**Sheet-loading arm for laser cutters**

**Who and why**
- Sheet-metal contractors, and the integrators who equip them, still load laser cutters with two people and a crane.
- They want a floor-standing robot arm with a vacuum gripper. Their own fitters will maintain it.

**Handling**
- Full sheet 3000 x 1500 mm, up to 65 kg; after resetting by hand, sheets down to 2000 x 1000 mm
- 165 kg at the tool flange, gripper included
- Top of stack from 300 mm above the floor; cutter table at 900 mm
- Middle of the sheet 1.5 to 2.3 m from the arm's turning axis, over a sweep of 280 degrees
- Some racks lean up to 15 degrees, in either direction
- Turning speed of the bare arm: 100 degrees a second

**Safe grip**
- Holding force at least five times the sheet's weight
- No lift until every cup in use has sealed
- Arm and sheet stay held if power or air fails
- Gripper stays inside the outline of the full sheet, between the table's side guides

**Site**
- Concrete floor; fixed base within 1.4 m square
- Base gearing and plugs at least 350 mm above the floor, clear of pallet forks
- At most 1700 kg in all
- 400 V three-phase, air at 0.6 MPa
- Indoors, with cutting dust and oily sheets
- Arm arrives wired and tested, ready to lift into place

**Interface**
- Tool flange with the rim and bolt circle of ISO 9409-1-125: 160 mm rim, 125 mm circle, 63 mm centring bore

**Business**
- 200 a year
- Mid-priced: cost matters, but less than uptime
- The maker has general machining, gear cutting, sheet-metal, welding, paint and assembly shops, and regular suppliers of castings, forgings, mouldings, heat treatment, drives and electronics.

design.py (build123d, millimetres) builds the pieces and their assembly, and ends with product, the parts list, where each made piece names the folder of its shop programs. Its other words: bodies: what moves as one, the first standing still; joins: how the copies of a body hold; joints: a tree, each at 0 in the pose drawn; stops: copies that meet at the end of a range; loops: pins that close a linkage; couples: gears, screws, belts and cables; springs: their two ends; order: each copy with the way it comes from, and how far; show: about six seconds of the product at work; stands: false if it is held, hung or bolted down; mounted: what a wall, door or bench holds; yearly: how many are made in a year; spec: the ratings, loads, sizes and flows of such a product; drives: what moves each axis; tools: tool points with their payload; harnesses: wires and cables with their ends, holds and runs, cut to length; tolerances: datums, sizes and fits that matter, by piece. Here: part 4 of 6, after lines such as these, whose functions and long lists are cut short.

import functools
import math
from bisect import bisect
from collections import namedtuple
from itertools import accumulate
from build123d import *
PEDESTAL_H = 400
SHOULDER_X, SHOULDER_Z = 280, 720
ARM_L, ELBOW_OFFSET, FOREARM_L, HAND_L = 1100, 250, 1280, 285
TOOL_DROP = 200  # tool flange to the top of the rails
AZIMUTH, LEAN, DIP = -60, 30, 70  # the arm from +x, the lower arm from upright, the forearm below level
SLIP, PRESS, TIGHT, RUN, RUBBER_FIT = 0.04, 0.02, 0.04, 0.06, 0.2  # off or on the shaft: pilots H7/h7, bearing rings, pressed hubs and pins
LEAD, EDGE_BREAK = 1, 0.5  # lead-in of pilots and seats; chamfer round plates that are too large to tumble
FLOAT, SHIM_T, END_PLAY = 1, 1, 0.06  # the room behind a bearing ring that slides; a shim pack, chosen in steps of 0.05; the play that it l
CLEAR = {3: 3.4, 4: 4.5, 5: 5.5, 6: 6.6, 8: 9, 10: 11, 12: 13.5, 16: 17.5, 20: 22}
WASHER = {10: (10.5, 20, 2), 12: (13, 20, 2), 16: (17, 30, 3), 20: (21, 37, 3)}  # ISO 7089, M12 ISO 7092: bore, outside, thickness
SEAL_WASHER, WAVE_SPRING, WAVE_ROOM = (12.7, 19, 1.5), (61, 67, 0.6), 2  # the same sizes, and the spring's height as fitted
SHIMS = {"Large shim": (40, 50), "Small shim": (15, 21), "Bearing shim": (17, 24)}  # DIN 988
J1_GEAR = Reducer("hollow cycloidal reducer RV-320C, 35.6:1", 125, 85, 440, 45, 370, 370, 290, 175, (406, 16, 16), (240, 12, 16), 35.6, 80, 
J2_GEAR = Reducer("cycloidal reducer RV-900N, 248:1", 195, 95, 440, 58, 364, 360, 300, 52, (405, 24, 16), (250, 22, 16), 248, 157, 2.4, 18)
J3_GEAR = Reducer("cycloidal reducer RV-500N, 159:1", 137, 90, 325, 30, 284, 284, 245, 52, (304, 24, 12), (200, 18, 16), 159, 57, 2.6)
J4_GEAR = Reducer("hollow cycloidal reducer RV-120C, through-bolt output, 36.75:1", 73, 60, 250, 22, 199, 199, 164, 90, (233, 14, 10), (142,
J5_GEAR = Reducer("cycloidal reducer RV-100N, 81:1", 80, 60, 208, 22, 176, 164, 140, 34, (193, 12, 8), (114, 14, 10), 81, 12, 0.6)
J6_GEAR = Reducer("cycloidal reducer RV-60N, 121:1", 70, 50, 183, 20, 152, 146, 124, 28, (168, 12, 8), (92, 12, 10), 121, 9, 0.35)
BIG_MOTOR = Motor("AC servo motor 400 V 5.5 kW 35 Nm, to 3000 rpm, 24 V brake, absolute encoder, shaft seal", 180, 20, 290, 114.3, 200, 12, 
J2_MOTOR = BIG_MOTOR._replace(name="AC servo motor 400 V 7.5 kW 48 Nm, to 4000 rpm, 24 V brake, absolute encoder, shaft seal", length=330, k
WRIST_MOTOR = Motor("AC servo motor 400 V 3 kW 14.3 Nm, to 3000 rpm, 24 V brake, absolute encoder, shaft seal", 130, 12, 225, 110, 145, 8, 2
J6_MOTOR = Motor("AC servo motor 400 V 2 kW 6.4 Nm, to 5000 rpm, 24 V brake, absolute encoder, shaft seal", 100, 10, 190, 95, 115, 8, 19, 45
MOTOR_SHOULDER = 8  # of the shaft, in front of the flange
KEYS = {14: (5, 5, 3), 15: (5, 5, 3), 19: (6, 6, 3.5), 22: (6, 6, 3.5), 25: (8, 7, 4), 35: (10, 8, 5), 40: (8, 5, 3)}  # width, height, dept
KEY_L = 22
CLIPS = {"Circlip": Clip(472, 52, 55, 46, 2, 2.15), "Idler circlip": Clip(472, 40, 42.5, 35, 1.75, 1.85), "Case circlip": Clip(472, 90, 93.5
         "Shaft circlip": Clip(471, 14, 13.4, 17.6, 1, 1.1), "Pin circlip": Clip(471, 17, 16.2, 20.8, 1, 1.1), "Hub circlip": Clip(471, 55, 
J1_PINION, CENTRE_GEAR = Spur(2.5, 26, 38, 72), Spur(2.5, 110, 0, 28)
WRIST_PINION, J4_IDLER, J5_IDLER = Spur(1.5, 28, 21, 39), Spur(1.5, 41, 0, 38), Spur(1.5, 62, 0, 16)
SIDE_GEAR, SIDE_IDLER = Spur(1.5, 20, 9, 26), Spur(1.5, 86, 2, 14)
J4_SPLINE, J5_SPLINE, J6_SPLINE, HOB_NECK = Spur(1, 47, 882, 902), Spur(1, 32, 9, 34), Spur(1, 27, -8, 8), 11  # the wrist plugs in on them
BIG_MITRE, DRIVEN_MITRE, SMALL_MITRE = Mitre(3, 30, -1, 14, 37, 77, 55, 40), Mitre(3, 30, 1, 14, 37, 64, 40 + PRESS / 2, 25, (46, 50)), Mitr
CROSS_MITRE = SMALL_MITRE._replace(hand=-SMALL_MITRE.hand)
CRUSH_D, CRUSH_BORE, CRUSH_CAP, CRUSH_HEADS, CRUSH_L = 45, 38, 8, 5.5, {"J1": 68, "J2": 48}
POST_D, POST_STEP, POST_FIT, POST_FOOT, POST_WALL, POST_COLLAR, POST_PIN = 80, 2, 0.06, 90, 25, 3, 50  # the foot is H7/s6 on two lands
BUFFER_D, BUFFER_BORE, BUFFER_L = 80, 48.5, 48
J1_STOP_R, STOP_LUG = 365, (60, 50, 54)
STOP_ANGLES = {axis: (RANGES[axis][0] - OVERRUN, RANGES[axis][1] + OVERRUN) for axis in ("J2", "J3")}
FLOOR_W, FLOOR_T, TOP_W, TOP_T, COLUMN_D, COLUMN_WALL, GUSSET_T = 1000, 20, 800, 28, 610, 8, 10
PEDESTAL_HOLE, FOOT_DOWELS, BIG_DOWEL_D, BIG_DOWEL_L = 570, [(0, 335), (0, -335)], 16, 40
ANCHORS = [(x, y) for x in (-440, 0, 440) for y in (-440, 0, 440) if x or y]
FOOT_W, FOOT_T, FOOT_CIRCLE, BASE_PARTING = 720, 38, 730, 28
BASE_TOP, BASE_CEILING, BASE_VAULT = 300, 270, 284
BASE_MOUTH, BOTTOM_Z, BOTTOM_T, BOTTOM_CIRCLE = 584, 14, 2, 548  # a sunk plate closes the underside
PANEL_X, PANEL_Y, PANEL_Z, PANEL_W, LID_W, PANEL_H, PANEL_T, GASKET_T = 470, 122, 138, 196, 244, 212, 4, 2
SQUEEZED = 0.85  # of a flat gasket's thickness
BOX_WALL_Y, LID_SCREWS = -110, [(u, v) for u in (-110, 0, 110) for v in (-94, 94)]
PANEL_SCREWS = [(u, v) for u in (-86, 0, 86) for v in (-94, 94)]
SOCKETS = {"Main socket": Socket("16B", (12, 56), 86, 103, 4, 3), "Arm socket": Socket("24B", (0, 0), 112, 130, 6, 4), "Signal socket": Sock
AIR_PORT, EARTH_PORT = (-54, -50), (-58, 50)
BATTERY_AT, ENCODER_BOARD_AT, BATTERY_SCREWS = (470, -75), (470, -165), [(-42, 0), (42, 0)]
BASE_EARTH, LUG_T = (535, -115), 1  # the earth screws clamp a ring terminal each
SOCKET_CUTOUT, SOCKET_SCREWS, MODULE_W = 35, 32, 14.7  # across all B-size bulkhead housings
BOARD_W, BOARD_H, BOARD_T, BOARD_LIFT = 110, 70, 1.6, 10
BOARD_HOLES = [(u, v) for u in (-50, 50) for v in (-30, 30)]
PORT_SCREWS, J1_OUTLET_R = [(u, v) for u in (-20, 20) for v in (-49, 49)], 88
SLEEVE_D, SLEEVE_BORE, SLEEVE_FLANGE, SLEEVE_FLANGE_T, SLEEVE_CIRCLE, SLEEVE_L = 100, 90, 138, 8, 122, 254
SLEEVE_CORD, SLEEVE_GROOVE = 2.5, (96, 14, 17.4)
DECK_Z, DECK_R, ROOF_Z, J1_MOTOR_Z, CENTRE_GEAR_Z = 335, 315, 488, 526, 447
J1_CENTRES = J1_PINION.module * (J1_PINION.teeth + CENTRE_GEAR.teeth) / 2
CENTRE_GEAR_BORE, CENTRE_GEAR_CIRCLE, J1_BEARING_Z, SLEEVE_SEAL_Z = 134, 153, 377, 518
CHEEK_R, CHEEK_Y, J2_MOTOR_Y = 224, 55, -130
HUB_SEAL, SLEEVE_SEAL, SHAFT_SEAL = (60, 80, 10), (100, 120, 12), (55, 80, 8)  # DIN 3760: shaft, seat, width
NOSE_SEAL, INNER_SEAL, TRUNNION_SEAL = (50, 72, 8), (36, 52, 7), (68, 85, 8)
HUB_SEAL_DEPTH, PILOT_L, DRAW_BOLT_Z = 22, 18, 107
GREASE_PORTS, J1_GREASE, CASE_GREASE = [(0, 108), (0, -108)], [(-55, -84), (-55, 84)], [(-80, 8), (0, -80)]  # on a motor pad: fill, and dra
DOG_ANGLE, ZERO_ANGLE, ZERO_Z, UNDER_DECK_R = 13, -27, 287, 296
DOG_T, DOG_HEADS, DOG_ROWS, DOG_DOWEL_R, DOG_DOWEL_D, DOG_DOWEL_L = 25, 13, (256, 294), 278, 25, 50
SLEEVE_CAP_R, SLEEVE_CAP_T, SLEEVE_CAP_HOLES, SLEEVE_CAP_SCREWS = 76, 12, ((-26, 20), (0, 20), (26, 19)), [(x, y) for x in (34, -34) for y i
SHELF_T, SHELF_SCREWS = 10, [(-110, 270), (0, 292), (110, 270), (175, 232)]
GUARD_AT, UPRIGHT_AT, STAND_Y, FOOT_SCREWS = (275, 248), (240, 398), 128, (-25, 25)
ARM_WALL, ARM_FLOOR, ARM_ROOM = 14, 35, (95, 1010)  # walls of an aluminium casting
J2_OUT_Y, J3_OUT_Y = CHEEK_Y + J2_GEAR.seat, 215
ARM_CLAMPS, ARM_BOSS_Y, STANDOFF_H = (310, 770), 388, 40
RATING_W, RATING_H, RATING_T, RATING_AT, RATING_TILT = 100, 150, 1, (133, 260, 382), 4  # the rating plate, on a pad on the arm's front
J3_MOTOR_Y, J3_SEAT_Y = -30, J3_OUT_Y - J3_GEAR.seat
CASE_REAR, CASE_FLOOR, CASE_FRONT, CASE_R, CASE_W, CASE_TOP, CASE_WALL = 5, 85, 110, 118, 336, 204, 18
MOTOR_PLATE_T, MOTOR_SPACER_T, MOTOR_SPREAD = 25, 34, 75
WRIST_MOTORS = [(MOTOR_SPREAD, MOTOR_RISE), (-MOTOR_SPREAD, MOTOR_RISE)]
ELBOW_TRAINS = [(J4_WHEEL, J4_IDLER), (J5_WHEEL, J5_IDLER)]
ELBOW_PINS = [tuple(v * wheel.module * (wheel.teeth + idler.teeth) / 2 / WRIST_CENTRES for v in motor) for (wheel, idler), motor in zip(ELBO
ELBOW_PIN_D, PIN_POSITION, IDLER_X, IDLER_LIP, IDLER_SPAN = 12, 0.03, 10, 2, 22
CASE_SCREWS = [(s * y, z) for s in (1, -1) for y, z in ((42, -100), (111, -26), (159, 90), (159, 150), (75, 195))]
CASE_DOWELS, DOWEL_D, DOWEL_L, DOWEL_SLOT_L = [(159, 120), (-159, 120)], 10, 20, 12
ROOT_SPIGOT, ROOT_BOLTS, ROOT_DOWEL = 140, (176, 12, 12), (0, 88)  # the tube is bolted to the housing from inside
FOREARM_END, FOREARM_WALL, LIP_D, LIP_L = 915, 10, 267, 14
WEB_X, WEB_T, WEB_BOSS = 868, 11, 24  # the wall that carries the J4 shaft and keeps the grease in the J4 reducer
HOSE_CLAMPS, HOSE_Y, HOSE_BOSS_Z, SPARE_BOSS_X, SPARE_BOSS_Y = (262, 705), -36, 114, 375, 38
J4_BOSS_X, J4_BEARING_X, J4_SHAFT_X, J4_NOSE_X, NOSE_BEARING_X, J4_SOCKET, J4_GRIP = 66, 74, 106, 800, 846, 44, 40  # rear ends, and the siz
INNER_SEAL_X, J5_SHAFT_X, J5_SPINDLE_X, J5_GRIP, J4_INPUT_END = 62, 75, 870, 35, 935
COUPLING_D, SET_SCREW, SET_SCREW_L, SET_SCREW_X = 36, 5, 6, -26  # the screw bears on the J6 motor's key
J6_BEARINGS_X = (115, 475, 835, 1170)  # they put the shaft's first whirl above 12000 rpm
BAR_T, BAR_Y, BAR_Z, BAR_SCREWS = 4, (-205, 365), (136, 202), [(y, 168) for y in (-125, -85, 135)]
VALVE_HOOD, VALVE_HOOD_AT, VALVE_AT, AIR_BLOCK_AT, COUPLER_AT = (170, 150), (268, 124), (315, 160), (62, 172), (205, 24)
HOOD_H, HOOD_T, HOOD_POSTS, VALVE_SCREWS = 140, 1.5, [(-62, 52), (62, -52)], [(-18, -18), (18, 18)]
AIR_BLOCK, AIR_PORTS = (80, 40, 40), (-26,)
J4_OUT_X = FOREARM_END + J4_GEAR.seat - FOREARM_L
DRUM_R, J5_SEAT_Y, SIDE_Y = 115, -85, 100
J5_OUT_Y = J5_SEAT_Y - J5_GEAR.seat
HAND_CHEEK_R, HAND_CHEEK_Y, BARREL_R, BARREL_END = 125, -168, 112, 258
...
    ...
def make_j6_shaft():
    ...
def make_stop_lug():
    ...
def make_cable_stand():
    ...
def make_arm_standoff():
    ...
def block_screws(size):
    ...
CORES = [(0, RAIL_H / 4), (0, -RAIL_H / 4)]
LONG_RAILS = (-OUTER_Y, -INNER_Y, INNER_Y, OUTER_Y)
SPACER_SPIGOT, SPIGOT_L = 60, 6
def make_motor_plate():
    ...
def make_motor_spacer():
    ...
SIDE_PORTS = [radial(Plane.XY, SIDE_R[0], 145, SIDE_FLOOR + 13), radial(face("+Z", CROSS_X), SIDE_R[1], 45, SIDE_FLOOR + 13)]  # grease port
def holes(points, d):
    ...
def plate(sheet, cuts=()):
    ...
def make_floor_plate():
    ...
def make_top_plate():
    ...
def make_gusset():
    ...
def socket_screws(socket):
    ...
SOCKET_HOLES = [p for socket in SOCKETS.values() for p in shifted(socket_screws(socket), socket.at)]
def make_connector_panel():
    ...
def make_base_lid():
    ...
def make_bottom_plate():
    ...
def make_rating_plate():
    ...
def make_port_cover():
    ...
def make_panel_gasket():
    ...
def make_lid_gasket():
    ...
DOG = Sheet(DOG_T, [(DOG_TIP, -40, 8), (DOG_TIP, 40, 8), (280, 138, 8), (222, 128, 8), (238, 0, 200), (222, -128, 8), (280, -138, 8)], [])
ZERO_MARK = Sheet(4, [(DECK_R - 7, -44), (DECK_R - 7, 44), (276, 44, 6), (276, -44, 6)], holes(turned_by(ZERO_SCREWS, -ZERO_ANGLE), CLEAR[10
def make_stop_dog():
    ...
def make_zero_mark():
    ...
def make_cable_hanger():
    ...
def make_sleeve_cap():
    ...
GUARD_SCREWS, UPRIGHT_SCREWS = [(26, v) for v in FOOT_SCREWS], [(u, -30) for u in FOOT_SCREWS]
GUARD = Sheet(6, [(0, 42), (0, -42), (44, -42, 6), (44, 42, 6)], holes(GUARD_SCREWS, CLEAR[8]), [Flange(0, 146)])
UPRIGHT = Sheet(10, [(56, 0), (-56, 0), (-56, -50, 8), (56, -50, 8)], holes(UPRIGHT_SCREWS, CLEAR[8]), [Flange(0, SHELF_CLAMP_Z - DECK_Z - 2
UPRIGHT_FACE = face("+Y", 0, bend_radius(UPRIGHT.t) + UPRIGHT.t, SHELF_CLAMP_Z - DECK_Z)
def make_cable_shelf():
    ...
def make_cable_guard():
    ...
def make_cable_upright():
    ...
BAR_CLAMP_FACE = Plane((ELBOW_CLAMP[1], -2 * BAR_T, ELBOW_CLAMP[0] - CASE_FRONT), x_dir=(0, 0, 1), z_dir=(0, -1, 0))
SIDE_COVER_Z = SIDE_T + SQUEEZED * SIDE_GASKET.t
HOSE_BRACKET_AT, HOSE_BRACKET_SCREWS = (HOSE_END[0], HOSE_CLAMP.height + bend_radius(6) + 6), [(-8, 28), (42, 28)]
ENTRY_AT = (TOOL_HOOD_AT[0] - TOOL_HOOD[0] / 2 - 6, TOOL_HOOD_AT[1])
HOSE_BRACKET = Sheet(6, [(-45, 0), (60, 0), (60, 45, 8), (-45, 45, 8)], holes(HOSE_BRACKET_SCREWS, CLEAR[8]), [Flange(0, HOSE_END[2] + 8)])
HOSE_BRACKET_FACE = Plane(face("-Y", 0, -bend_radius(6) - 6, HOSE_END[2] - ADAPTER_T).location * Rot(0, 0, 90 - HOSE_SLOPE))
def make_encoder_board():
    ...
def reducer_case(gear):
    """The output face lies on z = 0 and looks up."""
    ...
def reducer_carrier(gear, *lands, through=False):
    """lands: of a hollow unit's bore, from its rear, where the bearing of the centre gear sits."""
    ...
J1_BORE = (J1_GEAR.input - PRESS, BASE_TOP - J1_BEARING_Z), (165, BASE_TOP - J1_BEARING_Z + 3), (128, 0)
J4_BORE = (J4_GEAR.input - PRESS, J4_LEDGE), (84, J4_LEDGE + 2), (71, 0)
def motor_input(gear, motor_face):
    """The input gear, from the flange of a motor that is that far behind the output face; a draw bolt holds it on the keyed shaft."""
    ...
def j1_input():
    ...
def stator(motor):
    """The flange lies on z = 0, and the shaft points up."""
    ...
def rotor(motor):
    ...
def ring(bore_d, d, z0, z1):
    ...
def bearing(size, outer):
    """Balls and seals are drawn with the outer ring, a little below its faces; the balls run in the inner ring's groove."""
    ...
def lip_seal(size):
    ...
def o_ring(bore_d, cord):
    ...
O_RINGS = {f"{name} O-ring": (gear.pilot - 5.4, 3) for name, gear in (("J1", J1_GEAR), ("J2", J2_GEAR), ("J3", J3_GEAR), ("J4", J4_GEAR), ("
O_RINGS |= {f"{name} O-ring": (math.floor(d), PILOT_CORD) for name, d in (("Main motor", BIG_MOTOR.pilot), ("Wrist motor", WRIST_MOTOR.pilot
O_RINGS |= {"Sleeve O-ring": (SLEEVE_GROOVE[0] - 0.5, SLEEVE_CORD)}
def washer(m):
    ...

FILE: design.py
def shim(name):
    bore_d, d = SHIMS[name]
    return ring(bore_d + 0.1, d - 0.1, 0, SHIM_T)


def wave_spring():
    """Four waves, which stand a little higher than the room that they are pressed into."""
    bore_d, d, t = WAVE_SPRING
    low, high = -0.05, WAVE_ROOM - t + 0.05
    half = [(2, high), (0.31 * d, low), (0.36 * d, low), (0.46 * d, high), (0.55 * d, high)]
    wave = mirrored(half[::-1]) + half
    with BuildPart() as piece:
        pad(wave + shifted(wave[::-1], (0, t)), -d, d, face("-Y"))
        add(ring(bore_d, d, -WAVE_ROOM, 2 * WAVE_ROOM), mode=Mode.INTERSECT)
    return piece.part


def circlip(name):
    clip = CLIPS[name]
    bore_d, d = (clip.groove, clip.rim) if clip.norm == 471 else (clip.rim, clip.groove - 0.1)
    with BuildPart() as piece:
        spin([(bore_d / 2, 0), (d / 2, 0), (d / 2, clip.t), (bore_d / 2, clip.t)])
        pad(oblong(d / 2, bore_d / 4, 0, (d / 2, 0)), 0, clip.t, mode=CUT)
    return piece.part


def dowel(d, length):
    return turned((steps(0, (d, length), edge=1), []))


def spring_pin(d, length):
    """As driven in: its spring keeps it in a hole that opens downward."""
    with BuildPart() as piece:
        turn((steps(0, (d + TIGHT, length), edge=1), [(0.3 * d, 0), (0.3 * d, length)]))
        pad(oblong(d, 2, 0, (d / 2, 0)), 0, length, mode=CUT)
    return piece.part


def key(d):
    """Lies as in a shaft of that diameter, less the way from the axis to its seat."""
    w, h, _ = KEYS[d]
    with BuildPart() as piece:
        pad(oblong(w, KEY_L, w / 2), 0, h, face("+X"))
    return piece.part


def coupling():
    """It slips on the J6 motor's keyed shaft up to the shoulder, where a set screw holds it; measured along the forearm."""
    rear = CASE_REAR - MOTOR_PLATE_T - MOTOR_SPACER_T + MOTOR_SHOULDER
    with BuildPart() as piece:
        turn((steps(rear, (COUPLING_D, J6_SPLINE.z1)), bore(rear, (J6_MOTOR.shaft, J6_SPLINE.z1))))
        cut_keyway(J6_MOTOR.shaft, rear, J6_SPLINE.z0 - 1)
        pad(spline_outline(J6_SPLINE), J6_SPLINE.z0 - 1, J6_SPLINE.z1, mode=CUT)
        rod(SET_SCREW, 0, COUPLING_D, face("+X", z=SET_SCREW_X), CUT)
    return piece.part


HEADS = {3: (5.5, 2.5), 4: (7, 3), 5: (8.5, 4), 6: (10, 5), 8: (13, 6), 10: (16, 8), 12: (18, 10), 16: (24, 14), 20: (30, 17)}  # ISO 4762: head, socket


def screw(size):
    m, length = (int(n) for n in size[1:].split("x"))
    head, socket = HEADS[m]
    with BuildPart() as piece:
        spin([(0, -length), (m / 2 - 0.5, -length), (m / 2, 0.5 - length), (m / 2, 0), (head / 2, 0), (head / 2, 0.9 * m), (head / 2 - 0.09 * m, m), (0, m)])
        pad(hexagon(socket), 0.45 * m, m, mode=CUT)
    return piece.part


def set_screw():
    with BuildPart() as piece:
        turn((steps(-SET_SCREW_L, (SET_SCREW, 0)), []))
        pad(hexagon(SET_SCREW / 2), -3, 0, mode=CUT)
    return piece.part


def nut(m, flats, h, collar=0):
    with BuildPart() as piece:
        pad(hexagon(flats), 0, h)
        if collar:
            rod(flats - 1, h, h + collar)
        rod(m, 0, h + collar, mode=CUT)
    return piece.part


def grease_nipple():
    with BuildPart() as piece:
        spin([(0, -6), (5, -6), (5, 0), (3, 5), (2.4, 9), (3.3, 11), (2, 13), (0, 13)])
        pad(hexagon(11), 0, 5)
    return piece.part


def screw_plug():
    with BuildPart() as piece:
        turn((steps(-8, (10, 0), (14, 3)), []))
        pad(hexagon(5), -2, 3, mode=CUT)
    return piece.part


def taper_plug():
    with BuildPart() as piece:
        turn((steps(-8, (10, 0)), []))
        pad(hexagon(5), -4, 0, mode=CUT)
    return piece.part


FITTING_H, STEM_FITTING_H = 22, 38


def push_fitting(hose_d):
    with BuildPart() as piece:
        turn((steps(-9, (12, 0), (hose_d + 6, FITTING_H)), []))
        pad(hexagon(17), 0, 8)
        rod(hose_d - 2, -9, FITTING_H, mode=CUT)
    return piece.part


def stem_fitting():
    """Its bore is open, so that a zone's switch finds no vacuum unless all three cups seal on the sheet."""
    with BuildPart() as piece:
        pad(hexagon(17), 0, 22)
        rod(15, 22, STEM_FITTING_H)
        rod(STEM_D, 0, 20, mode=CUT)
        rod(6, 0, STEM_FITTING_H, mode=CUT)
    return piece.part


def bulkhead(m, flats, head, tail, bore_d):
    """A union or coupler: its hexagon lies on z = 0, and its thread goes down through the wall."""
    with BuildPart() as piece:
        rod(m, -tail, head)
        pad(hexagon(flats), 0, 6)
        if bore_d:
            rod(bore_d, -tail, head, mode=CUT)
    return piece.part


SOCKET_TAIL = 14


def panel_socket(socket):
    with BuildPart() as piece:
        pad(oblong(socket.screws + 10, 43, 4), 0, 4)
        pad(oblong(socket.cutout + 7, 43, 5), 4, 28)
        pad(oblong(socket.cutout - 2, SOCKET_CUTOUT - 2, 3), -SOCKET_TAIL, 0)
        pad(oblong(socket.cutout, 36, 3), 16, 28, mode=CUT)
        rod(CLEAR[4], 0, 4, mode=CUT, at=socket_screws(socket))
    return piece.part


def battery():
    with BuildPart() as piece:
        pad(oblong(96, 32, 4), 0, 4)
        pad(oblong(70, 32, 5), 4, 24)
        rod(CLEAR[4], 0, 4, mode=CUT, at=BATTERY_SCREWS)
    return piece.part


def board_spacer():
    with BuildPart() as piece:
        pad(hexagon(5.5), 0, BOARD_LIFT)
        rod(3, -6, 0)
        rod(3, BOARD_LIFT - 7, BOARD_LIFT, mode=CUT)
    return piece.part


def clamp_half(clamp):
    """Its back lies on z = 0, and the bores run along y."""
    with BuildPart() as piece:
        pad(oblong(clamp.length, CLAMP_W, 5), 0, clamp.height)
        for x, d in clamp.bores:
            rod(d, -CLAMP_W, CLAMP_W, face("+Y", x, 0, clamp.height), CUT)
        rod(CLEAR[clamp.thread], 0, clamp.height, mode=CUT, at=clamp_screws(clamp))
    return piece.part


def clamp_plate(clamp):
    return plate(Sheet(CLAMP_PLATE_T, oblong(clamp.length, CLAMP_W, 5), holes(clamp_screws(clamp), CLEAR[clamp.thread])))


def cable_entry():
    with BuildPart() as piece:
        pad(oblong(*ENTRY[:2], 2), 0, ENTRY[2])
        for y, d in ENTRY_HOLES:
            rod(d, -ENTRY[0], ENTRY[0], face("+X", 0, y, ENTRY[2] - 12), CUT)
        rod(CLEAR[5], 0, ENTRY[2], mode=CUT, at=ENTRY_SCREWS)
    return piece.part


VALVE_IN, VALVE_OUT = -HOOD_H - 16, 24


def air_valve():
    """It hangs from z = 0; air comes in at its far end and leaves through the bar."""
    with BuildPart() as piece:
        pad(oblong(52, 52, 5), -120, 0)
        rod(20, VALVE_IN, VALVE_OUT)
        rod(40, 0, 85, face("-X", z=-40))
        rod(8, VALVE_IN, VALVE_OUT, mode=CUT)
        rod(5, -15, 0, mode=CUT, at=VALVE_SCREWS)
    return piece.part


def slot_nut():
    """The rail's face is z = 0, and the slot runs along x."""
    half = [(3.9, -0.6), (3.9, -SLOT_LIP), (9.8, -SLOT_LIP), (9.8, -7), (6, -11)]
    with BuildPart() as piece:
        pad(half + [(-u, v) for u, v in half[::-1]], -10, 10, face("+X"))
        rod(8, -11, 0, mode=CUT)
    return piece.part


def tie_mount():
    """It snaps into a slot that runs along x; the tie passes under its bridge."""
    half = [(SLOT_W / 2, 0), (SLOT_W / 2, -SLOT_LIP), (SLOT_W / 2 + 0.5, -SLOT_LIP), (SLOT_W / 2 - 0.8, -7), (2.8, -7), (2.8, 0)]
    with BuildPart() as piece:
        pad(oblong(14, 14, 2), 0, TIE_MOUNT_H)
        pad([(-3, 2), (3, 2), (3, 5), (-3, 5)], -7, 7, face("-Y"), mode=CUT)
        for side in (1, -1):
            pad([(side * u, v) for u, v in half[::side]], -5, 5, face("+X"))
    return piece.part


CORNER_HOLE = 25


def corner_bracket():
    with BuildPart() as piece:
        pad([(0, 0), (40, 0), (40, PLATE_T), (PLATE_T, 40), (0, 40)], -18, 18)
        pad(oblong(40, 40, 0, (20 + PLATE_T, 20 + PLATE_T)), -14, 14, mode=CUT)
        rod(CLEAR[8], 0, PLATE_T, face("+X", y=CORNER_HOLE), CUT)
        rod(CLEAR[8], 0, PLATE_T, face("+Y", CORNER_HOLE), CUT)
    return piece.part


def cup_back():
    """The top of its boss lies on z = 0."""
    with BuildPart() as piece:
        spin([(0, -14), (18, -14), (42, -18, 6), (45, -32), (0, -32)])
        pad(hexagon(24), -15, 0)
        rod(STEM_D, -16, 0, mode=CUT)
        rod(STEM_BORE, -32, 0, mode=CUT)
    return piece.part


def cup_lip():
    with BuildPart() as piece:
        spin([(8, -32), (48, -32), (50, -38), (CUP_D / 2, -48), (CUP_D / 2, -50), (CUP_D / 2 - 4, -50), (43, -39), (8, -39)])
    return piece.part


LINK_Z, FILTER_OUT, EJECTOR_IN = 108, 42, -40


def vacuum_filter():
    with BuildPart() as piece:
        spin([(0, 0), (29, 0, 4), (31, 88), (35, 90), (35, UNIT_H, 5), (0, UNIT_H)])
        rod(14, UNIT_H, UNIT_H + 16, at=FILTER_PORTS)
        rod(15, 0, FILTER_OUT, face("+Y", z=LINK_Z))
        rod(54, 20, UNIT_H - 14, mode=CUT)
        rod(6, UNIT_H - 16, UNIT_H + 16, mode=CUT, at=FILTER_PORTS)
        rod(6, 0, FILTER_OUT, face("+Y", z=LINK_Z), CUT)
        rod(10, UNIT_H - 16, UNIT_H, mode=CUT, at=[GAUGE_PORT])
        rod(5, 0, 14, mode=CUT, at=[(u, 0) for u in UNIT_SCREWS])
    return piece.part


def vacuum_gauge():
    with BuildPart() as piece:
        turn((steps(-8, (10, 0), (13, 8), (26, 40), edge=1), []))
        pad(hexagon(14), 0, 7)
    return piece.part


def ejector():
    with BuildPart() as piece:
        pad(oblong(54, 60, 6), 0, UNIT_H)
        rod(14, UNIT_H, UNIT_H + 16, at=[EJECTOR_AIR, EJECTOR_PLUG])
        rod(15, EJECTOR_IN, 0, face("+Y", z=LINK_Z))
        rod(26, 0, 75, face("+Y", z=40))  # silencer
        rod(6, EJECTOR_IN, EJECTOR_AIR[1] + 3, face("+Y", z=LINK_Z), CUT)
        rod(6.5, 36, UNIT_H + 16, mode=CUT, at=[EJECTOR_AIR])
        rod(6, EJECTOR_AIR[1], 75, face("+Y", z=40), CUT)
        rod(5, 0, 14, mode=CUT, at=[(u, 0) for u in UNIT_SCREWS])
    return piece.part


# ================================================================ where things stand
def at(frame, way, x=0, y=0, z=0, turn=0):
    return frame * face(way, x, y, z).location * Rot(0, 0, turn)


def spots(frame, points, z=0):
    return [frame * Pos(x, y, z) for x, y in points]


def meshing(wheel, pinion, toward, turn=0):
    """The angle of a pinion that stands in that direction from a wheel with a tooth at that turn."""
    return toward + 180 + 180 / pinion.teeth + (toward - turn) * wheel.teeth / pinion.teeth


OVER = Rot(180, 0, 0)
BASE = Pos(0, 0, PEDESTAL_H)
TURRET = BASE * Rot(0, 0, AZIMUTH)
ARM = TURRET * Pos(SHOULDER_X, 0, SHOULDER_Z) * Rot(0, LEAN, 0)
ELBOW = ARM * Pos(0, 0, ARM_L) * Rot(0, DIP - LEAN, 0)
FOREARM = ELBOW * Pos(0, 0, ELBOW_OFFSET)
WRIST = FOREARM * Pos(FOREARM_L, 0, 0)
HAND = WRIST * Rot(0, 90 - DIP, 0)
TOOL = Pos((HAND * Pos(HAND_L + TOOL_DROP, 0, 0)).position)

# the reducers' output faces, as the case and as the carrier stands
J1_CASE, J1_OUT = at(TURRET, "-Z", z=BASE_TOP), at(BASE, "-Z", z=BASE_TOP)
J2_CASE, J2_OUT = at(TURRET, "+Y", SHOULDER_X, J2_OUT_Y, SHOULDER_Z), at(ARM, "+Y", y=J2_OUT_Y)
J3_CASE, J3_OUT = at(ELBOW, "+Y", y=J3_OUT_Y), at(ARM, "+Y", 0, J3_OUT_Y, ARM_L)
J4_CASE = at(WRIST, "+X", J4_OUT_X)
J5_CASE, J5_OUT = at(WRIST, "-Y", y=J5_OUT_Y), at(HAND, "-Y", y=J5_OUT_Y)
J6_CASE, J6_OUT = at(HAND, "+X", HAND_L - FLANGE_T), at(TOOL, "-Z", z=TOOL_DROP + FLANGE_T)

# the motors' flanges
MOTOR_PLATE = at(FOREARM, "-X", CASE_REAR)
MOTOR_X = CASE_REAR - MOTOR_PLATE_T
M1 = at(TURRET, "-Z", -J1_CENTRES, 0, J1_MOTOR_Z, 90)
M2, M3 = at(TURRET, "+Y", SHOULDER_X, J2_MOTOR_Y, SHOULDER_Z, 180), at(ELBOW, "+Y", y=J3_MOTOR_Y, turn=180)
M4, M5 = (at(FOREARM, "+X", MOTOR_X, y, z, -90) for y, z in WRIST_MOTORS)
M6 = at(FOREARM, "+X", MOTOR_X - MOTOR_SPACER_T, turn=-90)
R1 = at(TURRET, "-Z", -J1_CENTRES, 0, J1_MOTOR_Z, meshing(CENTRE_GEAR, J1_PINION, 180))
TOWARD = [math.degrees(math.atan2(z, y)) for y, z in WRIST_MOTORS]
IDLER_TURNS = [meshing(wheel, idler, toward) for (wheel, idler), toward in zip(ELBOW_TRAINS, TOWARD)]
I4, I5 = (at(FOREARM, "+X", IDLER_X, *place, turn) for place, turn in zip(ELBOW_PINS, IDLER_TURNS))
R4, R5 = (at(FOREARM, "+X", MOTOR_X, *place, meshing(idler, WRIST_PINION, toward, turn)) for place, (_, idler), toward, turn in zip(WRIST_MOTORS, ELBOW_TRAINS, TOWARD, IDLER_TURNS))
P1, P4, P5 = (r * Pos(0, 0, MOTOR_SHOULDER) for r in (R1, R4, R5))


# shafts and gears of the wrist
def on_axis(x):
    return at(FOREARM, "+X", x, turn=180)


AXIS, S4, S5, S6, QUILL_AT = (on_axis(x) for x in (0, J4_SHAFT_X, J5_SHAFT_X, J6_SPLINE.z0, QUILL_X))
HALF_TOOTH = 180 / SMALL_MITRE.teeth
SIDE_TURN = HALF_TOOTH - (90 - DIP)
NECK, COLLAR_AT, MITRE_PLATE_AT = at(WRIST, "-X"), at(FOREARM, "+X", FOREARM_END), at(WRIST, "-Y", y=-MITRE_PLATE_Y)
CROSS_A, CROSS_B = at(WRIST, "+Y", turn=HALF_TOOTH), at(HAND, "+Y", CROSS_X, turn=SIDE_TURN)
IDLER = at(HAND, "+Y", CROSS_X / 2, SIDE_IDLER_Y, turn=meshing(SIDE_GEAR, SIDE_IDLER, 0, SIDE_TURN))
J5_MITRE, J6_MITRE = at(WRIST, "-Y", turn=180 / BIG_MITRE.teeth), at(HAND, "+X", CROSS_X, turn=HALF_TOOTH - SIDE_TURN)
SIDE_CASE, DOME = at(HAND, "+Y", y=SIDE_Y), at(HAND, "-Y", y=HAND_CHEEK_Y)
J2_PAD, J3_PAD = at(TURRET, "-Y", SHOULDER_X, J2_MOTOR_Y, SHOULDER_Z), at(ELBOW, "-Y", y=J3_MOTOR_Y)
GREASE = [spots(TURRET, J1_GREASE, J1_MOTOR_Z), spots(J2_PAD, GREASE_PORTS), spots(J3_PAD, GREASE_PORTS[::-1]), spots(MOTOR_PLATE, CASE_GREASE, MOTOR_PLATE_T)]

PLUGS = {"Lower arm": [p for on in HUB_FLOORS for p in spots(ARM * on.location, HUB_PILOTS)]}
PLUGS |= {name: [link * on.offset(-0.5).location for on in ports]
          for name, link, ports in (("Forearm", FOREARM, FLARE_PORTS), ("Wrist body", WRIST, DRUM_PORTS), ("Hand", HAND, BARREL_PORTS), ("Side case", SIDE_CASE, SIDE_PORTS))}
PLUGS["Forearm"] += spots(FOREARM * WEB_FACE.location, TIE_RODS)
ON_PILOT, RATING_ON = Pos(0, 0, 0.6), ARM * RATING_FACE.location
POSTS = [ARM * on.location for on in ARM_POSTS]
CRUSH_AT = {"J1": [BASE * on.location for on in J1_SEATS], "J2": [TURRET * on.location for on in J2_SEATS]}
CRUSH_RIM = [J1_SEATS[0].from_local_coords((*place, CRUSH_L["J1"])) for place in circle(CRUSH_D - 1, 72)]
J1_SWING = 180 + DOG_ANGLE - max(math.degrees(math.atan2(y, x) + math.asin(STOP_LUG[1] / 2 / math.hypot(x, y))) for x, y, _ in CRUSH_RIM)  # until the lug meets a cup's rim
STOP_ANGLES["J1"] = -J1_SWING, J1_SWING
DOG_AT = TURRET * Rot(0, 0, DOG_ANGLE) * Pos(0, 0, DECK_Z - DOG.t)

# Each ball bearing: its size, its place, and what its outer and its inner ring sit in or on.
Ball = namedtuple("Ball", "size place outer inner")
BALLS = {role: Ball(*row) for role, row in {
    "J1 input": ("6828", TURRET * Pos(0, 0, J1_BEARING_Z), "J1 reducer carrier", "J1 reducer input"), "centre gear": ("6824", TURRET * Pos(0, 0, ROOF_Z), "Turret", "Centre gear"),
    "J4 wheel": ("6011", on_axis(J4_BEARING_X), "Elbow housing", "J4 wheel"), "J4 nose": ("6910", on_axis(NOSE_BEARING_X), "Forearm", "J4 nose"),
    "J4 input": ("6814", on_axis(J4_INPUT_END) * OVER, "J4 reducer carrier", "J4 reducer input"), "trunnion": ("6814", SIDE_CASE * Pos(0, 0, -FLOAT), "Side case", "Wrist body"),
    "J4 idler 1": ("6203", I4 * Pos(0, 0, IDLER_LIP), "J4 idler", "Elbow pin-1"), "J4 idler 2": ("6203", I4 * Pos(0, 0, IDLER_LIP + IDLER_SPAN), "J4 idler", "Elbow pin-1"),
    "J5 idler": ("6203", I5 * Pos(0, 0, IDLER_LIP), "J5 idler", "Elbow pin-2"), "idler": ("6203", IDLER * Pos(0, 0, IDLER_LIP), "Idler gear", "Idler pin"),
    "J5 wheel 1": ("6909", on_axis(J5_BEARINGS_X[0]), "Motor plate", "J5 wheel"), "J5 wheel 2": ("6909", on_axis(J5_BEARINGS_X[1]), "J4 wheel", "J5 wheel"),
    "quill 1": ("6909", QUILL_AT, "Quill", "J5 spindle"), "quill 2": ("6908", on_axis(QUILL_X + QUILL_L) * OVER, "Quill", "J5 spindle"),
    "J5 mitre": ("16008", MITRE_PLATE_AT, "Mitre plate", "Driven mitre gear"), "J5 input": ("6901", J5_OUT, "Hand", "J5 reducer input"),
    **{f"J6 shaft {k}": ("6902", on_axis(x), "J5 shaft" if x < J5_SPINDLE_X else "J5 spindle", "J6 shaft") for k, x in enumerate(J6_BEARINGS_X, 1)},
    "J6 mitre": ("6002", on_axis(J6_FRONT_X), "J5 spindle", "J6 shaft"),
    **{f"cross shaft {k}.{n}": ("6205", shaft * Pos(0, 0, y), seat, f"Cross shaft-{k}") for k, shaft, seat in ((1, CROSS_A, "Wrist body"), (2, CROSS_B, "Hand")) for n, y in enumerate(CROSS_BEARINGS, 1)},
    "J6 input 1": ("6901", at(HAND, "-X", J6_PILOT_X), "Hand", "J6 reducer input"), "J6 input 2": ("6901", J6_OUT, "Tool flange", "J6 reducer input")}.items()}


def keyed(shaft, d, places):
    return [shaft * Pos(d / 2 - KEYS[d][2], 0, z) for z in places]


SMALL_KEYS = [*keyed(S6, J6_SHAFT.d, J6_KEYS[:1]), *(p for s in (CROSS_A, CROSS_B) for p in keyed(s, CROSS_MITRE.bore, CROSS_KEYS[:1]) + keyed(s, SIDE_BORE, CROSS_KEYS[1:])), *keyed(S6, J6_SHAFT.d, J6_KEYS[1:])]

# what carries the cables
PANEL_AT, LID_AT = (BASE * on.location * Pos(0, 0, SQUEEZED * GASKET_T) for on in (PANEL_FACE, LID_FACE))
WALL, PORT_AT, HANGER_AT, OUTLET_AT = BASE * BOX_WALL.location, BASE * PORT_FACE.location, at(BASE, "+X", HANGER_X, HANGER_Y), at(BASE, "-Z", *J1_OUTLET, BASE_CEILING)
SLEEVE_CAP_AT = TURRET * Pos(0, 0, J1_MOTOR_Z)
BOARDS = [WALL * Pos(*ENCODER_BOARD_AT, BOARD_LIFT), TOOL * Pos(*TOOL_BOARD_AT, ADAPTER_T + BOARD_LIFT)]
UPRIGHT_ON, BAR_AT, HOSE_BRACKET_ON = TURRET * Pos(*UPRIGHT_AT, DECK_Z), at(FOREARM, "+X", CASE_FRONT), TOOL * Pos(*HOSE_BRACKET_AT, ADAPTER_T)
STANDS, STANDOFFS = spots(TURRET, [(0, STAND_Y), (0, -STAND_Y)], J1_MOTOR_Z), [at(ARM, "+Y", 0, ARM_BOSS_Y, z) for z in ARM_CLAMPS]
TWIN_CLAMPS = {"turret": STANDS[0] * Pos(0, 0, STAND_H), "turret 2": STANDS[1] * Pos(0, 0, STAND_H), "shelf": UPRIGHT_ON * UPRIGHT_FACE.location,
               "low": STANDOFFS[0] * Pos(0, 0, STANDOFF_H), "high": STANDOFFS[1] * Pos(0, 0, STANDOFF_H), "elbow": BAR_AT * BAR_CLAMP_FACE.location}

CONDUIT_CLAMPS = {"root": at(FOREARM, "+Z", HOSE_CLAMPS[0], HOSE_Y, HOSE_BOSS_Z, 90), "waist": at(FOREARM, "+Z", HOSE_CLAMPS[1], HOSE_Y, HOSE_BOSS_Z, 90), "tool": HOSE_BRACKET_ON * HOSE_BRACKET_FACE.location}
CLAMPS = {BASE_CLAMP: {"base": HANGER_AT * Pos(0, BASE_CLAMP_Z, HANGER_T) * Rot(0, 0, 90)}, ARM_CLAMP: TWIN_CLAMPS, HOSE_CLAMP: CONDUIT_CLAMPS}
CLAMP_KINDS = {name: clamp for clamp, places in CLAMPS.items() for name in places}
CLAMP_AT = {name: CLAMPS[clamp][name] for name, clamp in CLAMP_KINDS.items()}
VALVE_HOOD_ON, TOOL_HOOD_ON = at(FOREARM, "-X", CASE_FRONT - HOOD_POST.length, *VALVE_HOOD_AT), TOOL * Pos(*TOOL_HOOD_AT, ADAPTER_T + HOOD_POST.length)
AIR_BLOCK_ON, MANIFOLD_ON = BAR_AT * Pos(*AIR_BLOCK_AT, BAR_T) * Rot(0, 0, 180), TOOL * Pos(*MANIFOLD_AT, ADAPTER_T) * Rot(0, 0, 90)
FITTINGS = [place for on, size, ports in ((AIR_BLOCK_ON, AIR_BLOCK, AIR_PORTS), (MANIFOLD_ON, MANIFOLD, MANIFOLD_PORTS))
            for place in (at(on, "+X", size[0] / 2, 0, size[2] - 20), *spots(on, [(x, 0) for x in ports], size[2]))]


def halves(clamp):
    return [p for place in CLAMPS[clamp].values() for p in (place, place * Pos(0, 0, 2 * clamp.height) * OVER)]


def clamp_tops(clamp):
    return [place * Pos(0, 0, 2 * clamp.height) for place in CLAMPS[clamp].values()]


# the vacuum frame
RAILS = TOOL * Pos(0, 0, -RAIL_H / 2)
SPACER_ON = TOOL * Pos(0, 0, ADAPTER_T) * Rot(0, 0, WINDOW_ANGLE)
LONG_AT = [RAILS * Pos(0, y) * Rot(0, 0, 180 * (k % 2)) for k, y in enumerate(LONG_RAILS)]
END_AT = [RAILS * Pos(s * END_X, 0) * Rot(0, 0, s * 90) for s in (-1, 1)]
CROSS_AT = [RAILS * Pos(x, y) * Rot(0, 0, 90) for y in (-2 * INNER_Y, 2 * INNER_Y, 0) for x in CROSS_RAILS]
CORNERS = [TOOL * Pos(x - math.copysign(RAIL_W / 2, x), s * (INNER_Y - RAIL_W / 2), -RAIL_H / 4) * Rot(0, 0, math.degrees(math.atan2(-s, -math.copysign(1, x))) - 45) for x in CROSS_RAILS for s in (-1, 1)]
CORNER_FACES = [f for c in CORNERS for f in (at(c, "+X", y=CORNER_HOLE), at(c, "+Y", CORNER_HOLE))]
CUPS = [TOOL * Pos(x + side * CUP_REACH, y) * Rot(0, 0, 90 - 90 * side) for x, side in CUP_RAILS for y in CUP_ROWS]
STATION_AT = [TOOL * Pos(x, 0, -RAIL_H) * Rot(0, 0, 180 * (k % 2 == 0)) for k, x in enumerate(STATIONS)]
FILTERS, EJECTORS = ([s * Pos(0, y) for s in STATION_AT] for y in (FILTER_Y, EJECTOR_Y))
TIE_MOUNTS = {(side * x, y): (f"Long rail-{2 + (y > 0)}", 90 - 90 * side) for y in (-INNER_Y, INNER_Y) for side in (-1, 1) for x in RAIL_TIES}
TIE_MOUNTS |= {(x, y): (rails[y > 0], 90) for y in (-CUP_TIE_Y, CUP_TIE_Y)
               for (x, _), rails in zip(CUP_RAILS, (["End rail-1"] * 2, ["Cross rail-2", "Cross rail-6"], ["Cross rail-3", "Cross rail-7"], ["End rail-2"] * 2))}
SLOT_NUTS = {"corner": CORNER_FACES, "cup": [p * Rot(0, 0, 90) for c in CUPS for p in spots(c, CUP_SCREWS)], "adapter": spots(TOOL, ADAPTER_SCREWS),
             "station": [p * OVER for s in STATION_AT for p in spots(s, STATION_SCREWS)]}
DOWELS = [TOOL * Pos(*FLANGE_DOWELS[0], TOOL_DROP - 12), *spots(MOTOR_PLATE, CASE_DOWELS, -12), BAR_AT * Pos(*ROOT_DOWEL, -DOWEL_L / 2),
          TURRET * Pos(*ZERO_DOWEL, DECK_Z - ZERO_MARK.t), *spots(SPACER_ON, SPACER_DOWELS, -DOWEL_L / 2)]


def case_screws(frame, gear):
    return spots(frame, circle(*gear.case[:2]), gear.flange_t - gear.seat - gear.sunk)


def under(frame, points, z):
    return [p * OVER for p in spots(frame, points, z)]


def motor_screws(frame, motor):
    return under(frame, circle(motor.circle, 4), -motor.flange_t)


# Screws are class 12.9 in the reducers and 8.8 elsewhere, and are set with thread locker; plugs, fittings and cups with thread sealant.
# The machined joints of the grease rooms that have no ring or gasket (carrier faces, motor plate, side case) and the port cover take liquid gasket.
# The wrist is turned on J4 to bring each screw of that reducer's case before the open side of the drum.
SCREWS = {
    "foot": ("M20x65", spots(BASE, FOOT_HOLES, FOOT_T)),
    "J1 case": ("M16x70", case_screws(J1_CASE, J1_GEAR)), "J1 carrier": ("M16x60", spots(J1_OUT, circle(*J1_GEAR.output[:2]), BASE_TOP - BASE_CEILING)),
    "J2 case": ("M16x70", case_screws(J2_CASE, J2_GEAR)), "J2 carrier": ("M16x60", spots(J2_OUT, circle(*J2_GEAR.output[:2]), ARM_FLOOR)),
    "J3 case": ("M12x60", case_screws(J3_CASE, J3_GEAR)), "J3 carrier": ("M16x60", spots(J3_OUT, circle(*J3_GEAR.output[:2]), ARM_FLOOR)),
    "J4 case": ("M10x50", case_screws(J4_CASE, J4_GEAR)), "J4 carrier": ("M10x90", under(J4_CASE, circle(*J4_GEAR.output[:2]), 10 - J4_GEAR.length)),
    "J5 case": ("M8x45", case_screws(J5_CASE, J5_GEAR)), "J5 carrier": ("M10x40", spots(DOME, circle(*J5_GEAR.output[:2]))),
    "J6 case": ("M8x40", case_screws(J6_CASE, J6_GEAR)), "J6 carrier": ("M10x25", spots(J6_OUT, circle(*J6_GEAR.output[:2]), FLANGE_HEADS)),
    "J1 motor": ("M12x40", motor_screws(M1, BIG_MOTOR)), "J2 motor": ("M12x40", motor_screws(M2, BIG_MOTOR)), "J3 motor": ("M12x40", motor_screws(M3, BIG_MOTOR)),
    "wrist motors": ("M8x25", motor_screws(M4, WRIST_MOTOR) + motor_screws(M5, WRIST_MOTOR)), "J6 motor": ("M8x60", motor_screws(M6, J6_MOTOR)),
    "J1 pinion": ("M12x30", [P1 * Pos(0, 0, J1_PINION.z1 + 4)]), "J4 pinion": ("M8x20", [P4 * Pos(0, 0, PINION_L + 3)]), "J5 pinion": ("M8x20", [P5 * Pos(0, 0, PINION_L + 3)]),
    "J2 input": ("M12x50", [M2 * Pos(0, 0, DRAW_BOLT_Z + SEAL_WASHER[2])]), "J3 input": ("M12x50", [M3 * Pos(0, 0, DRAW_BOLT_Z + SEAL_WASHER[2])]),
    **{f"{axis} cups": (size, [p * Pos(0, 0, CRUSH_L[axis] - CRUSH_HEADS) for p in CRUSH_AT[axis]]) for axis, size in (("J1", "M5x70"), ("J2", "M5x50"))},
    "bottom": ("M6x12", under(BASE, BOTTOM_SCREWS, BOTTOM_Z - BOTTOM_T)), "rating plate": ("M3x6", spots(RATING_ON, RATING_SCREWS, RATING_T)),
    "quill": ("M5x16", under(QUILL_AT, circle(QUILL_CIRCLE, 6), QUILL_HEADS)), "mitre plate": ("M6x20", spots(MITRE_PLATE_AT, circle(MITRE_PLATE_CIRCLE, 4), MITRE_PLATE_HEADS)),
    "centre gear": ("M8x40", spots(TURRET, circle(CENTRE_GEAR_CIRCLE, 6), CENTRE_GEAR_Z + CENTRE_GEAR.z1)),
    "sleeve": ("M6x20", under(BASE, circle(SLEEVE_CIRCLE, 4), BASE_CEILING - SLEEVE_FLANGE_T)),
    "hanger": ("M8x20", under(BASE, HANGER_SCREWS, BASE_VAULT - HANGER_T)), "port cover": ("M5x16", spots(PORT_AT, PORT_SCREWS, PANEL_T)), "sleeve cap": ("M5x25", spots(SLEEVE_CAP_AT, SLEEVE_CAP_SCREWS, SLEEVE_CAP_T)),
    "shelf plate": ("M10x25", under(TURRET, SHELF_SCREWS, DECK_Z - SHELF_T)), "dog": ("M12x30", under(TURRET, DOG_SCREWS, DECK_Z - DOG_T + DOG_HEADS)), "mark": ("M10x20", under(TURRET, ZERO_SCREWS, DECK_Z - ZERO_MARK.t)),
    "guard": ("M8x16", spots(TURRET, shifted(GUARD_SCREWS, GUARD_AT), DECK_Z + GUARD.t)), "upright": ("M8x20", spots(UPRIGHT_ON, UPRIGHT_SCREWS, UPRIGHT.t)),
    "panel": ("M6x16", spots(PANEL_AT, PANEL_SCREWS, PANEL_T)), "lid": ("M6x16", spots(LID_AT, LID_SCREWS, PANEL_T)),
    "panel earth": ("M6x12", under(PANEL_AT, [EARTH_PORT], -LUG_T)), "base earth": ("M6x10", spots(WALL, [BASE_EARTH], LUG_T)),
    "sockets": ("M4x8", spots(PANEL_AT, SOCKET_HOLES, PANEL_T + 4)), "battery": ("M4x10", spots(WALL, shifted(BATTERY_SCREWS, BATTERY_AT), 4)),
    "encoder board": ("M3x6", spots(BOARDS[0], BOARD_HOLES, BOARD_T)), "tool board": ("M3x6", spots(BOARDS[1], BOARD_HOLES, BOARD_T)),
    "forearm": ("M12x60", spots(at(FOREARM, "-X", CASE_FLOOR), circle(*ROOT_BOLTS[:2]))), "motor plate": ("M8x40", spots(MOTOR_PLATE, CASE_SCREWS, MOTOR_PLATE_T)),
    "side case": ("M8x25", spots(SIDE_CASE, SIDE_SCREWS, SIDE_FLOOR - 8)), "side cover": ("M5x16", spots(SIDE_CASE, COVER_SCREWS, SIDE_COVER_Z + SIDE_COVER_T)),
    "dome": ("M5x16", spots(DOME, circle(DOME_CIRCLE, 4), DOME_SCREW_Z)), "collar": ("M4x10", [COLLAR_AT * on.location for on in COLLAR_SCREWS]),
    "bar": ("M8x16", spots(BAR_AT, BAR_SCREWS, BAR_T)), "valve": ("M5x16", spots(BAR_AT, shifted(HOOD_POSTS, VALVE_HOOD_AT) + shifted(VALVE_SCREWS, VALVE_AT), BAR_T)),
    "valve hood": ("M5x16", spots(VALVE_HOOD_ON, mirrored(HOOD_POSTS), HOOD_T)), "air block": ("M5x55", spots(AIR_BLOCK_ON, block_screws(AIR_BLOCK), AIR_BLOCK[2])),
    "stands": ("M8x90", [p for on in STANDS for p in spots(on, STAND_SCREWS, STAND_H - STAND_HEADS)]),
    "standoffs": ("M8x50", [p for on in STANDOFFS for p in spots(on, STAND_SCREWS, STANDOFF_H - STAND_HEADS)]),
    **{name: (size, spots(CLAMP_AT[name], clamp_screws(CLAMP_KINDS[name]), 2 * CLAMP_KINDS[name].height + CLAMP_PLATE_T))
       for size, names in (("M8x55", ["base", "shelf"]), ("M8x60", ["turret", "turret 2", "low", "high", "elbow"]), ("M6x75", ["root", "waist"]), ("M6x70", ["tool"])) for name in names},
    "spacer": ("M10x35", under(TOOL, FLANGE_SCREWS, TOOL_DROP - SPACER_T)), "spacer foot": ("M10x35", spots(SPACER_ON, circle(SPACER_CIRCLE, 8), SPACER_T)),
    **{f"long rail {k + 1}": ("M8x45", spots(at(p, "-Y", y=SLOT_DEPTH - RAIL_W / 2), [(x, z) for x in CROSS_RAILS for _, z in CORES])) for k, p in enumerate(LONG_AT)},
    **{f"end rail {k + 1}": ("M8x45", spots(at(p, "-Y", y=SLOT_DEPTH - RAIL_W / 2), [(x, z) for x in LONG_RAILS for _, z in CORES])) for k, p in enumerate(END_AT)},
    **{name: (size, [p * Pos(0, 0, t) for p in SLOT_NUTS[name]])
       for name, size, t in (("corner", "M8x16", PLATE_T), ("cup", "M8x20", CUP_PLATE_T), ("adapter", "M8x25", ADAPTER_T), ("station", "M8x16", PLATE_T))},
    "units": ("M5x16", [p for unit in FILTERS + EJECTORS for p in under(unit, [(u, 0) for u in UNIT_SCREWS], -PLATE_T)]),
    "hose bracket": ("M8x20", spots(HOSE_BRACKET_ON, HOSE_BRACKET_SCREWS, HOSE_BRACKET.t)), "manifold": ("M5x40", spots(MANIFOLD_ON, block_screws(MANIFOLD), MANIFOLD[2])),
    "entry": ("M5x55", spots(TOOL, shifted(ENTRY_SCREWS, ENTRY_AT), ADAPTER_T + ENTRY[2])),
    "tool posts": ("M5x25", under(TOOL, shifted(HOOD_POSTS, TOOL_HOOD_AT), 0)), "tool hood": ("M5x16", spots(TOOL_HOOD_ON, HOOD_POSTS, HOOD_T)),
}
# Hardened washers lie under the large heads that bear on cast aluminium.
WASHERS = {role: (SCREWS[role][0][:3], SCREWS[role][1]) for role in ("J2 carrier", "J3 carrier", "J5 carrier", "forearm", "spacer", "spacer foot")}
SCREWS |= {role: (SCREWS[role][0], [p * Pos(0, 0, WASHER[int(size[1:])][2]) for p in places]) for role, (size, places) in WASHERS.items()}


def each(places, piece):
    return [place * piece for place in places]


def all_screws(size):
    return each([p for kind, places in SCREWS.values() if kind == size for p in places], screw(size))


def all_rings(size, outer):
    return each([ball.place for ball in BALLS.values() if ball.size == size], bearing(size, outer))


def all_washers(m):
    return each([p for kind, places in WASHERS.values() if kind == f"M{m}" for p in places], washer(m))


if __name__ == "__main__":
    assembly = Compound(children=[
        make_floor_plate(),  # Floor plate-1
        Pos(0, 0, FLOOR_T) * make_column(),  # Column-1
        *each([at(Rot(0, 0, a), "-Y", COLUMN_D / 2, GUSSET_T / 2, FLOOR_T) for a in range(45, 360, 90)], make_gusset()),  # Gusset
        BASE * Pos(0, 0, -TOP_T) * make_top_plate(),  # Top plate-1
        *each(spots(Pos(), ANCHORS, 50), turned((steps(-50, (20, 0)), []))),  # Anchor stud
        *each(spots(Pos(), ANCHORS, FLOOR_T), washer(20)),  # Washer M20
        *each(spots(Pos(), ANCHORS, FLOOR_T + WASHER[20][2]), nut(20, 30, 18)),  # Anchor nut
        BASE * make_base(),  # Base-1
        *each(POSTS, make_stop_post()),  # Stop post
        *each(POSTS, turned((steps(POST_COLLAR, (BUFFER_D, POST_COLLAR + BUFFER_L)), bore(POST_COLLAR, (BUFFER_BORE, POST_COLLAR + BUFFER_L))))),  # Buffer
        *each(CRUSH_AT["J1"], make_j1_crush_cup()),  # J1 crush cup
        *each(CRUSH_AT["J2"], make_j2_crush_cup()),  # J2 crush cup
        *each(spots(BASE, FOOT_DOWELS, -22), dowel(BIG_DOWEL_D, BIG_DOWEL_L)),  # Large dowel
        BASE * Pos(0, 0, BOTTOM_Z - BOTTOM_T) * make_bottom_plate(),  # Bottom plate-1
        HANGER_AT * make_cable_hanger(),  # Cable hanger-1
        PORT_AT * make_port_cover(),  # Port cover-1
        PORT_AT * Pos(0, 0, PANEL_T) * bulkhead(12, 17, 14, 26, 0),  # Grease outlet-1
        BASE * Pos(0, 0, BASE_CEILING) * make_cable_sleeve(),  # Cable sleeve-1
        BASE * Pos(0, 0, BASE_CEILING + sum(SLEEVE_GROOVE[1:]) / 2) * o_ring(*O_RINGS["Sleeve O-ring"]),  # Sleeve O-ring-1
        BASE * PANEL_FACE.location * make_panel_gasket(),  # Panel gasket-1
        PANEL_AT * make_connector_panel(),  # Connector panel-1
        PANEL_AT * Pos(*SOCKETS["Main socket"].at, PANEL_T) * panel_socket(SOCKETS["Main socket"]),  # Main socket-1
        PANEL_AT * Pos(*SOCKETS["Arm socket"].at, PANEL_T) * panel_socket(SOCKETS["Arm socket"]),  # Arm socket-1
        PANEL_AT * Pos(*SOCKETS["Signal socket"].at, PANEL_T) * panel_socket(SOCKETS["Signal socket"]),  # Signal socket-1
        PANEL_AT * Pos(*AIR_PORT, PANEL_T) * bulkhead(20, 24, 22, 26, 8),  # Air inlet-1
        PANEL_AT * Pos(*EARTH_PORT, PANEL_T) * nut(6, 10, 5.2),  # Earth nut-1
        BASE * LID_FACE.location * make_lid_gasket(),  # Lid gasket-1
        LID_AT * make_base_lid(),  # Base lid-1
        BOARDS[0] * make_encoder_board(),  # Encoder board-1
        WALL * Pos(*BATTERY_AT) * battery(),  # Battery-1
        *each([p for board in BOARDS for p in spots(board, BOARD_HOLES, -BOARD_LIFT)], board_spacer()),  # Board spacer

        J1_CASE * reducer_case(J1_GEAR),  # J1 reducer case-1
        J1_OUT * reducer_carrier(J1_GEAR, *J1_BORE),  # J1 reducer carrier-1
        J1_CASE * j1_input(),  # J1 reducer input-1
        J1_CASE * Pos(0, 0, -J1_GEAR.seat - 8) * o_ring(*O_RINGS["J1 O-ring"]),  # J1 O-ring-1
        TURRET * Pos(0, 0, CENTRE_GEAR_Z) * make_centre_gear(),  # Centre gear-1
        P1 * make_j1_pinion(),  # J1 pinion-1
        P1 * Pos(0, 0, J1_PINION.z1) * ring(13.5, 44, 0, 4),  # Large end washer-1
        TURRET * make_turret(),  # Turret-1
        at(TURRET, "-Z", z=SLEEVE_SEAL_Z) * lip_seal(SLEEVE_SEAL),  # Sleeve seal-1
        *each([SLEEVE_CAP_AT, SLEEVE_CAP_AT * Pos(0, 0, SLEEVE_CAP_T) * Rot(0, 180, 0)], make_sleeve_cap()),  # Sleeve cap
        *each([M1, M3], stator(BIG_MOTOR)),  # Main motor
        *each([R1, M3], rotor(BIG_MOTOR)),  # Main rotor
        *each([m * ON_PILOT for m in (M1, M2, M3)], o_ring(*O_RINGS["Main motor O-ring"])),  # Main motor O-ring
        *each(spots(TURRET, DOG_DOWELS, DECK_Z - DOG_T), spring_pin(DOG_DOWEL_D, DOG_DOWEL_L)),  # Dog dowel
        DOG_AT * make_stop_dog(),  # Stop dog-1
        DOG_AT * Pos(J1_STOP_R, 0, -STOP_LUG[2]) * make_stop_lug(),  # Stop lug-1
        TURRET * Rot(0, 0, ZERO_ANGLE) * Pos(0, 0, DECK_Z - ZERO_MARK.t) * make_zero_mark(),  # Zero mark-1
        TURRET * Pos(0, 0, DECK_Z - SHELF_T) * make_cable_shelf(),  # Cable shelf-1
        TURRET * Pos(*GUARD_AT, DECK_Z) * make_cable_guard(),  # Cable guard-1
        UPRIGHT_ON * make_cable_upright(),  # Cable upright-1
        *each(STANDS, make_cable_stand()),  # Cable stand

        J2_CASE * reducer_case(J2_GEAR),  # J2 reducer case-1
        J2_OUT * reducer_carrier(J2_GEAR),  # J2 reducer carrier-1
        M2 * motor_input(J2_GEAR, J2_OUT_Y - J2_MOTOR_Y),  # J2 reducer input-1
        J2_CASE * Pos(0, 0, -J2_GEAR.seat - 8) * o_ring(*O_RINGS["J2 O-ring"]),  # J2 O-ring-1
        M2 * stator(J2_MOTOR),  # Shoulder motor-1
        M2 * rotor(J2_MOTOR),  # Shoulder rotor-1
        *each([m * Pos(0, 0, HUB_SEAL_DEPTH - HUB_SEAL[2]) for m in (M2, M3)], lip_seal(HUB_SEAL)),  # Hub seal
        *each([m * Pos(0, 0, DRAW_BOLT_Z) for m in (M2, M3)], ring(*SEAL_WASHER[:2], 0, SEAL_WASHER[2])),  # Seal washer
        ARM * make_lower_arm(),  # Lower arm-1
        RATING_ON * make_rating_plate(),  # Rating plate-1
        *each(STANDOFFS, make_arm_standoff()),  # Arm standoff
        *each(halves(BASE_CLAMP), clamp_half(BASE_CLAMP)),  # Triple clamp half
        *each(clamp_tops(BASE_CLAMP), clamp_plate(BASE_CLAMP)),  # Triple clamp plate
        *each(halves(ARM_CLAMP), clamp_half(ARM_CLAMP)),  # Twin clamp half
        *each(clamp_tops(ARM_CLAMP), clamp_plate(ARM_CLAMP)),  # Twin clamp plate

        J3_CASE * reducer_case(J3_GEAR),  # J3 reducer case-1
        J3_OUT * reducer_carrier(J3_GEAR),  # J3 reducer carrier-1
        M3 * motor_input(J3_GEAR, J3_OUT_Y - J3_MOTOR_Y),  # J3 reducer input-1
        J3_CASE * Pos(0, 0, -J3_GEAR.seat - 8) * o_ring(*O_RINGS["J3 O-ring"]),  # J3 O-ring-1

        ELBOW * make_elbow_housing(),  # Elbow housing-1
        FOREARM * make_forearm(),  # Forearm-1
        MOTOR_PLATE * make_motor_plate(),  # Motor plate-1
        MOTOR_PLATE * Pos(0, 0, MOTOR_PLATE_T - SPIGOT_L) * make_motor_spacer(),  # Motor spacer-1
        *each([M4, M5], stator(WRIST_MOTOR)),  # Wrist motor
        *each([R4, R5], rotor(WRIST_MOTOR)),  # Wrist rotor
        M6 * stator(J6_MOTOR),  # Flange motor-1
        M6 * Rot(0, 0, -90) * rotor(J6_MOTOR),  # Flange rotor-1
        *each([M4 * ON_PILOT, M5 * ON_PILOT], o_ring(*O_RINGS["Wrist motor O-ring"])),  # Wrist motor O-ring
        M6 * ON_PILOT * o_ring(*O_RINGS["Flange motor O-ring"]),  # Flange motor O-ring-1
        at(FOREARM, "+X", MOTOR_X) * ON_PILOT * o_ring(*O_RINGS["Spigot O-ring"]),  # Spigot O-ring-1
        AXIS * coupling(),  # Coupling-1
        at(AXIS, "+X", COUPLING_D / 2, 0, SET_SCREW_X) * set_screw(),  # Set screw-1
        *each([P4, P5], make_wrist_pinion()),  # Wrist pinion
        *each([P4, P5], ring(9, 28, PINION_L, PINION_L + 3)),  # End washer
        *each([I4, I5], make_elbow_pin()),  # Elbow pin
        I4 * make_j4_idler(),  # J4 idler-1
        I5 * make_j5_idler(),  # J5 idler-1
        AXIS * make_j4_wheel(),  # J4 wheel-1
        S4 * make_j4_shaft(),  # J4 shaft-1
        AXIS * make_j4_nose(),  # J4 nose-1
        AXIS * make_j5_wheel(),  # J5 wheel-1
        on_axis(J5_BEARINGS_X[0] - WAVE_ROOM) * wave_spring(),  # Wave spring-1
        AXIS * make_j5_tail(),  # J5 tail-1
        S5 * make_j5_shaft(),  # J5 shaft-1
        AXIS * make_j5_spindle(),  # J5 spindle-1
        AXIS * make_j6_tail(),  # J6 tail-1
        S6 * make_j6_shaft(),  # J6 shaft-1
        *each(keyed(AXIS, BIG_MITRE.bore, [SPINDLE_KEY]), key(BIG_MITRE.bore)),  # Key 8x5
        *each(SMALL_KEYS, key(SIDE_BORE)),  # Key 5x5
        at(FOREARM, "-X", J4_BEARING_X) * circlip("Case circlip"),  # Case circlip-1
        on_axis(HUB_CLIP_X) * circlip("Hub circlip"),  # Hub circlip-1
        at(FOREARM, "-X", CASE_FRONT - 7) * lip_seal(SHAFT_SEAL),  # Shaft seal-1
        on_axis(WEB_X - NOSE_SEAL[2] - LEAD) * lip_seal(NOSE_SEAL),  # Nose seal-1
        *each([at(FOREARM, "-X", INNER_SEAL_X), on_axis(J4_INPUT_END - INNER_SEAL[2])], lip_seal(INNER_SEAL)),  # Inner seal
        *each([ports[0] for ports in GREASE], grease_nipple()),  # Grease nipple
        *each([ports[1] for ports in GREASE], screw_plug()),  # Screw plug
        *each(sum(PLUGS.values(), []), taper_plug()),  # Taper plug

        J4_CASE * reducer_case(J4_GEAR),  # J4 reducer case-1
        J4_CASE * reducer_carrier(J4_GEAR, *J4_BORE, through=True),  # J4 reducer carrier-1
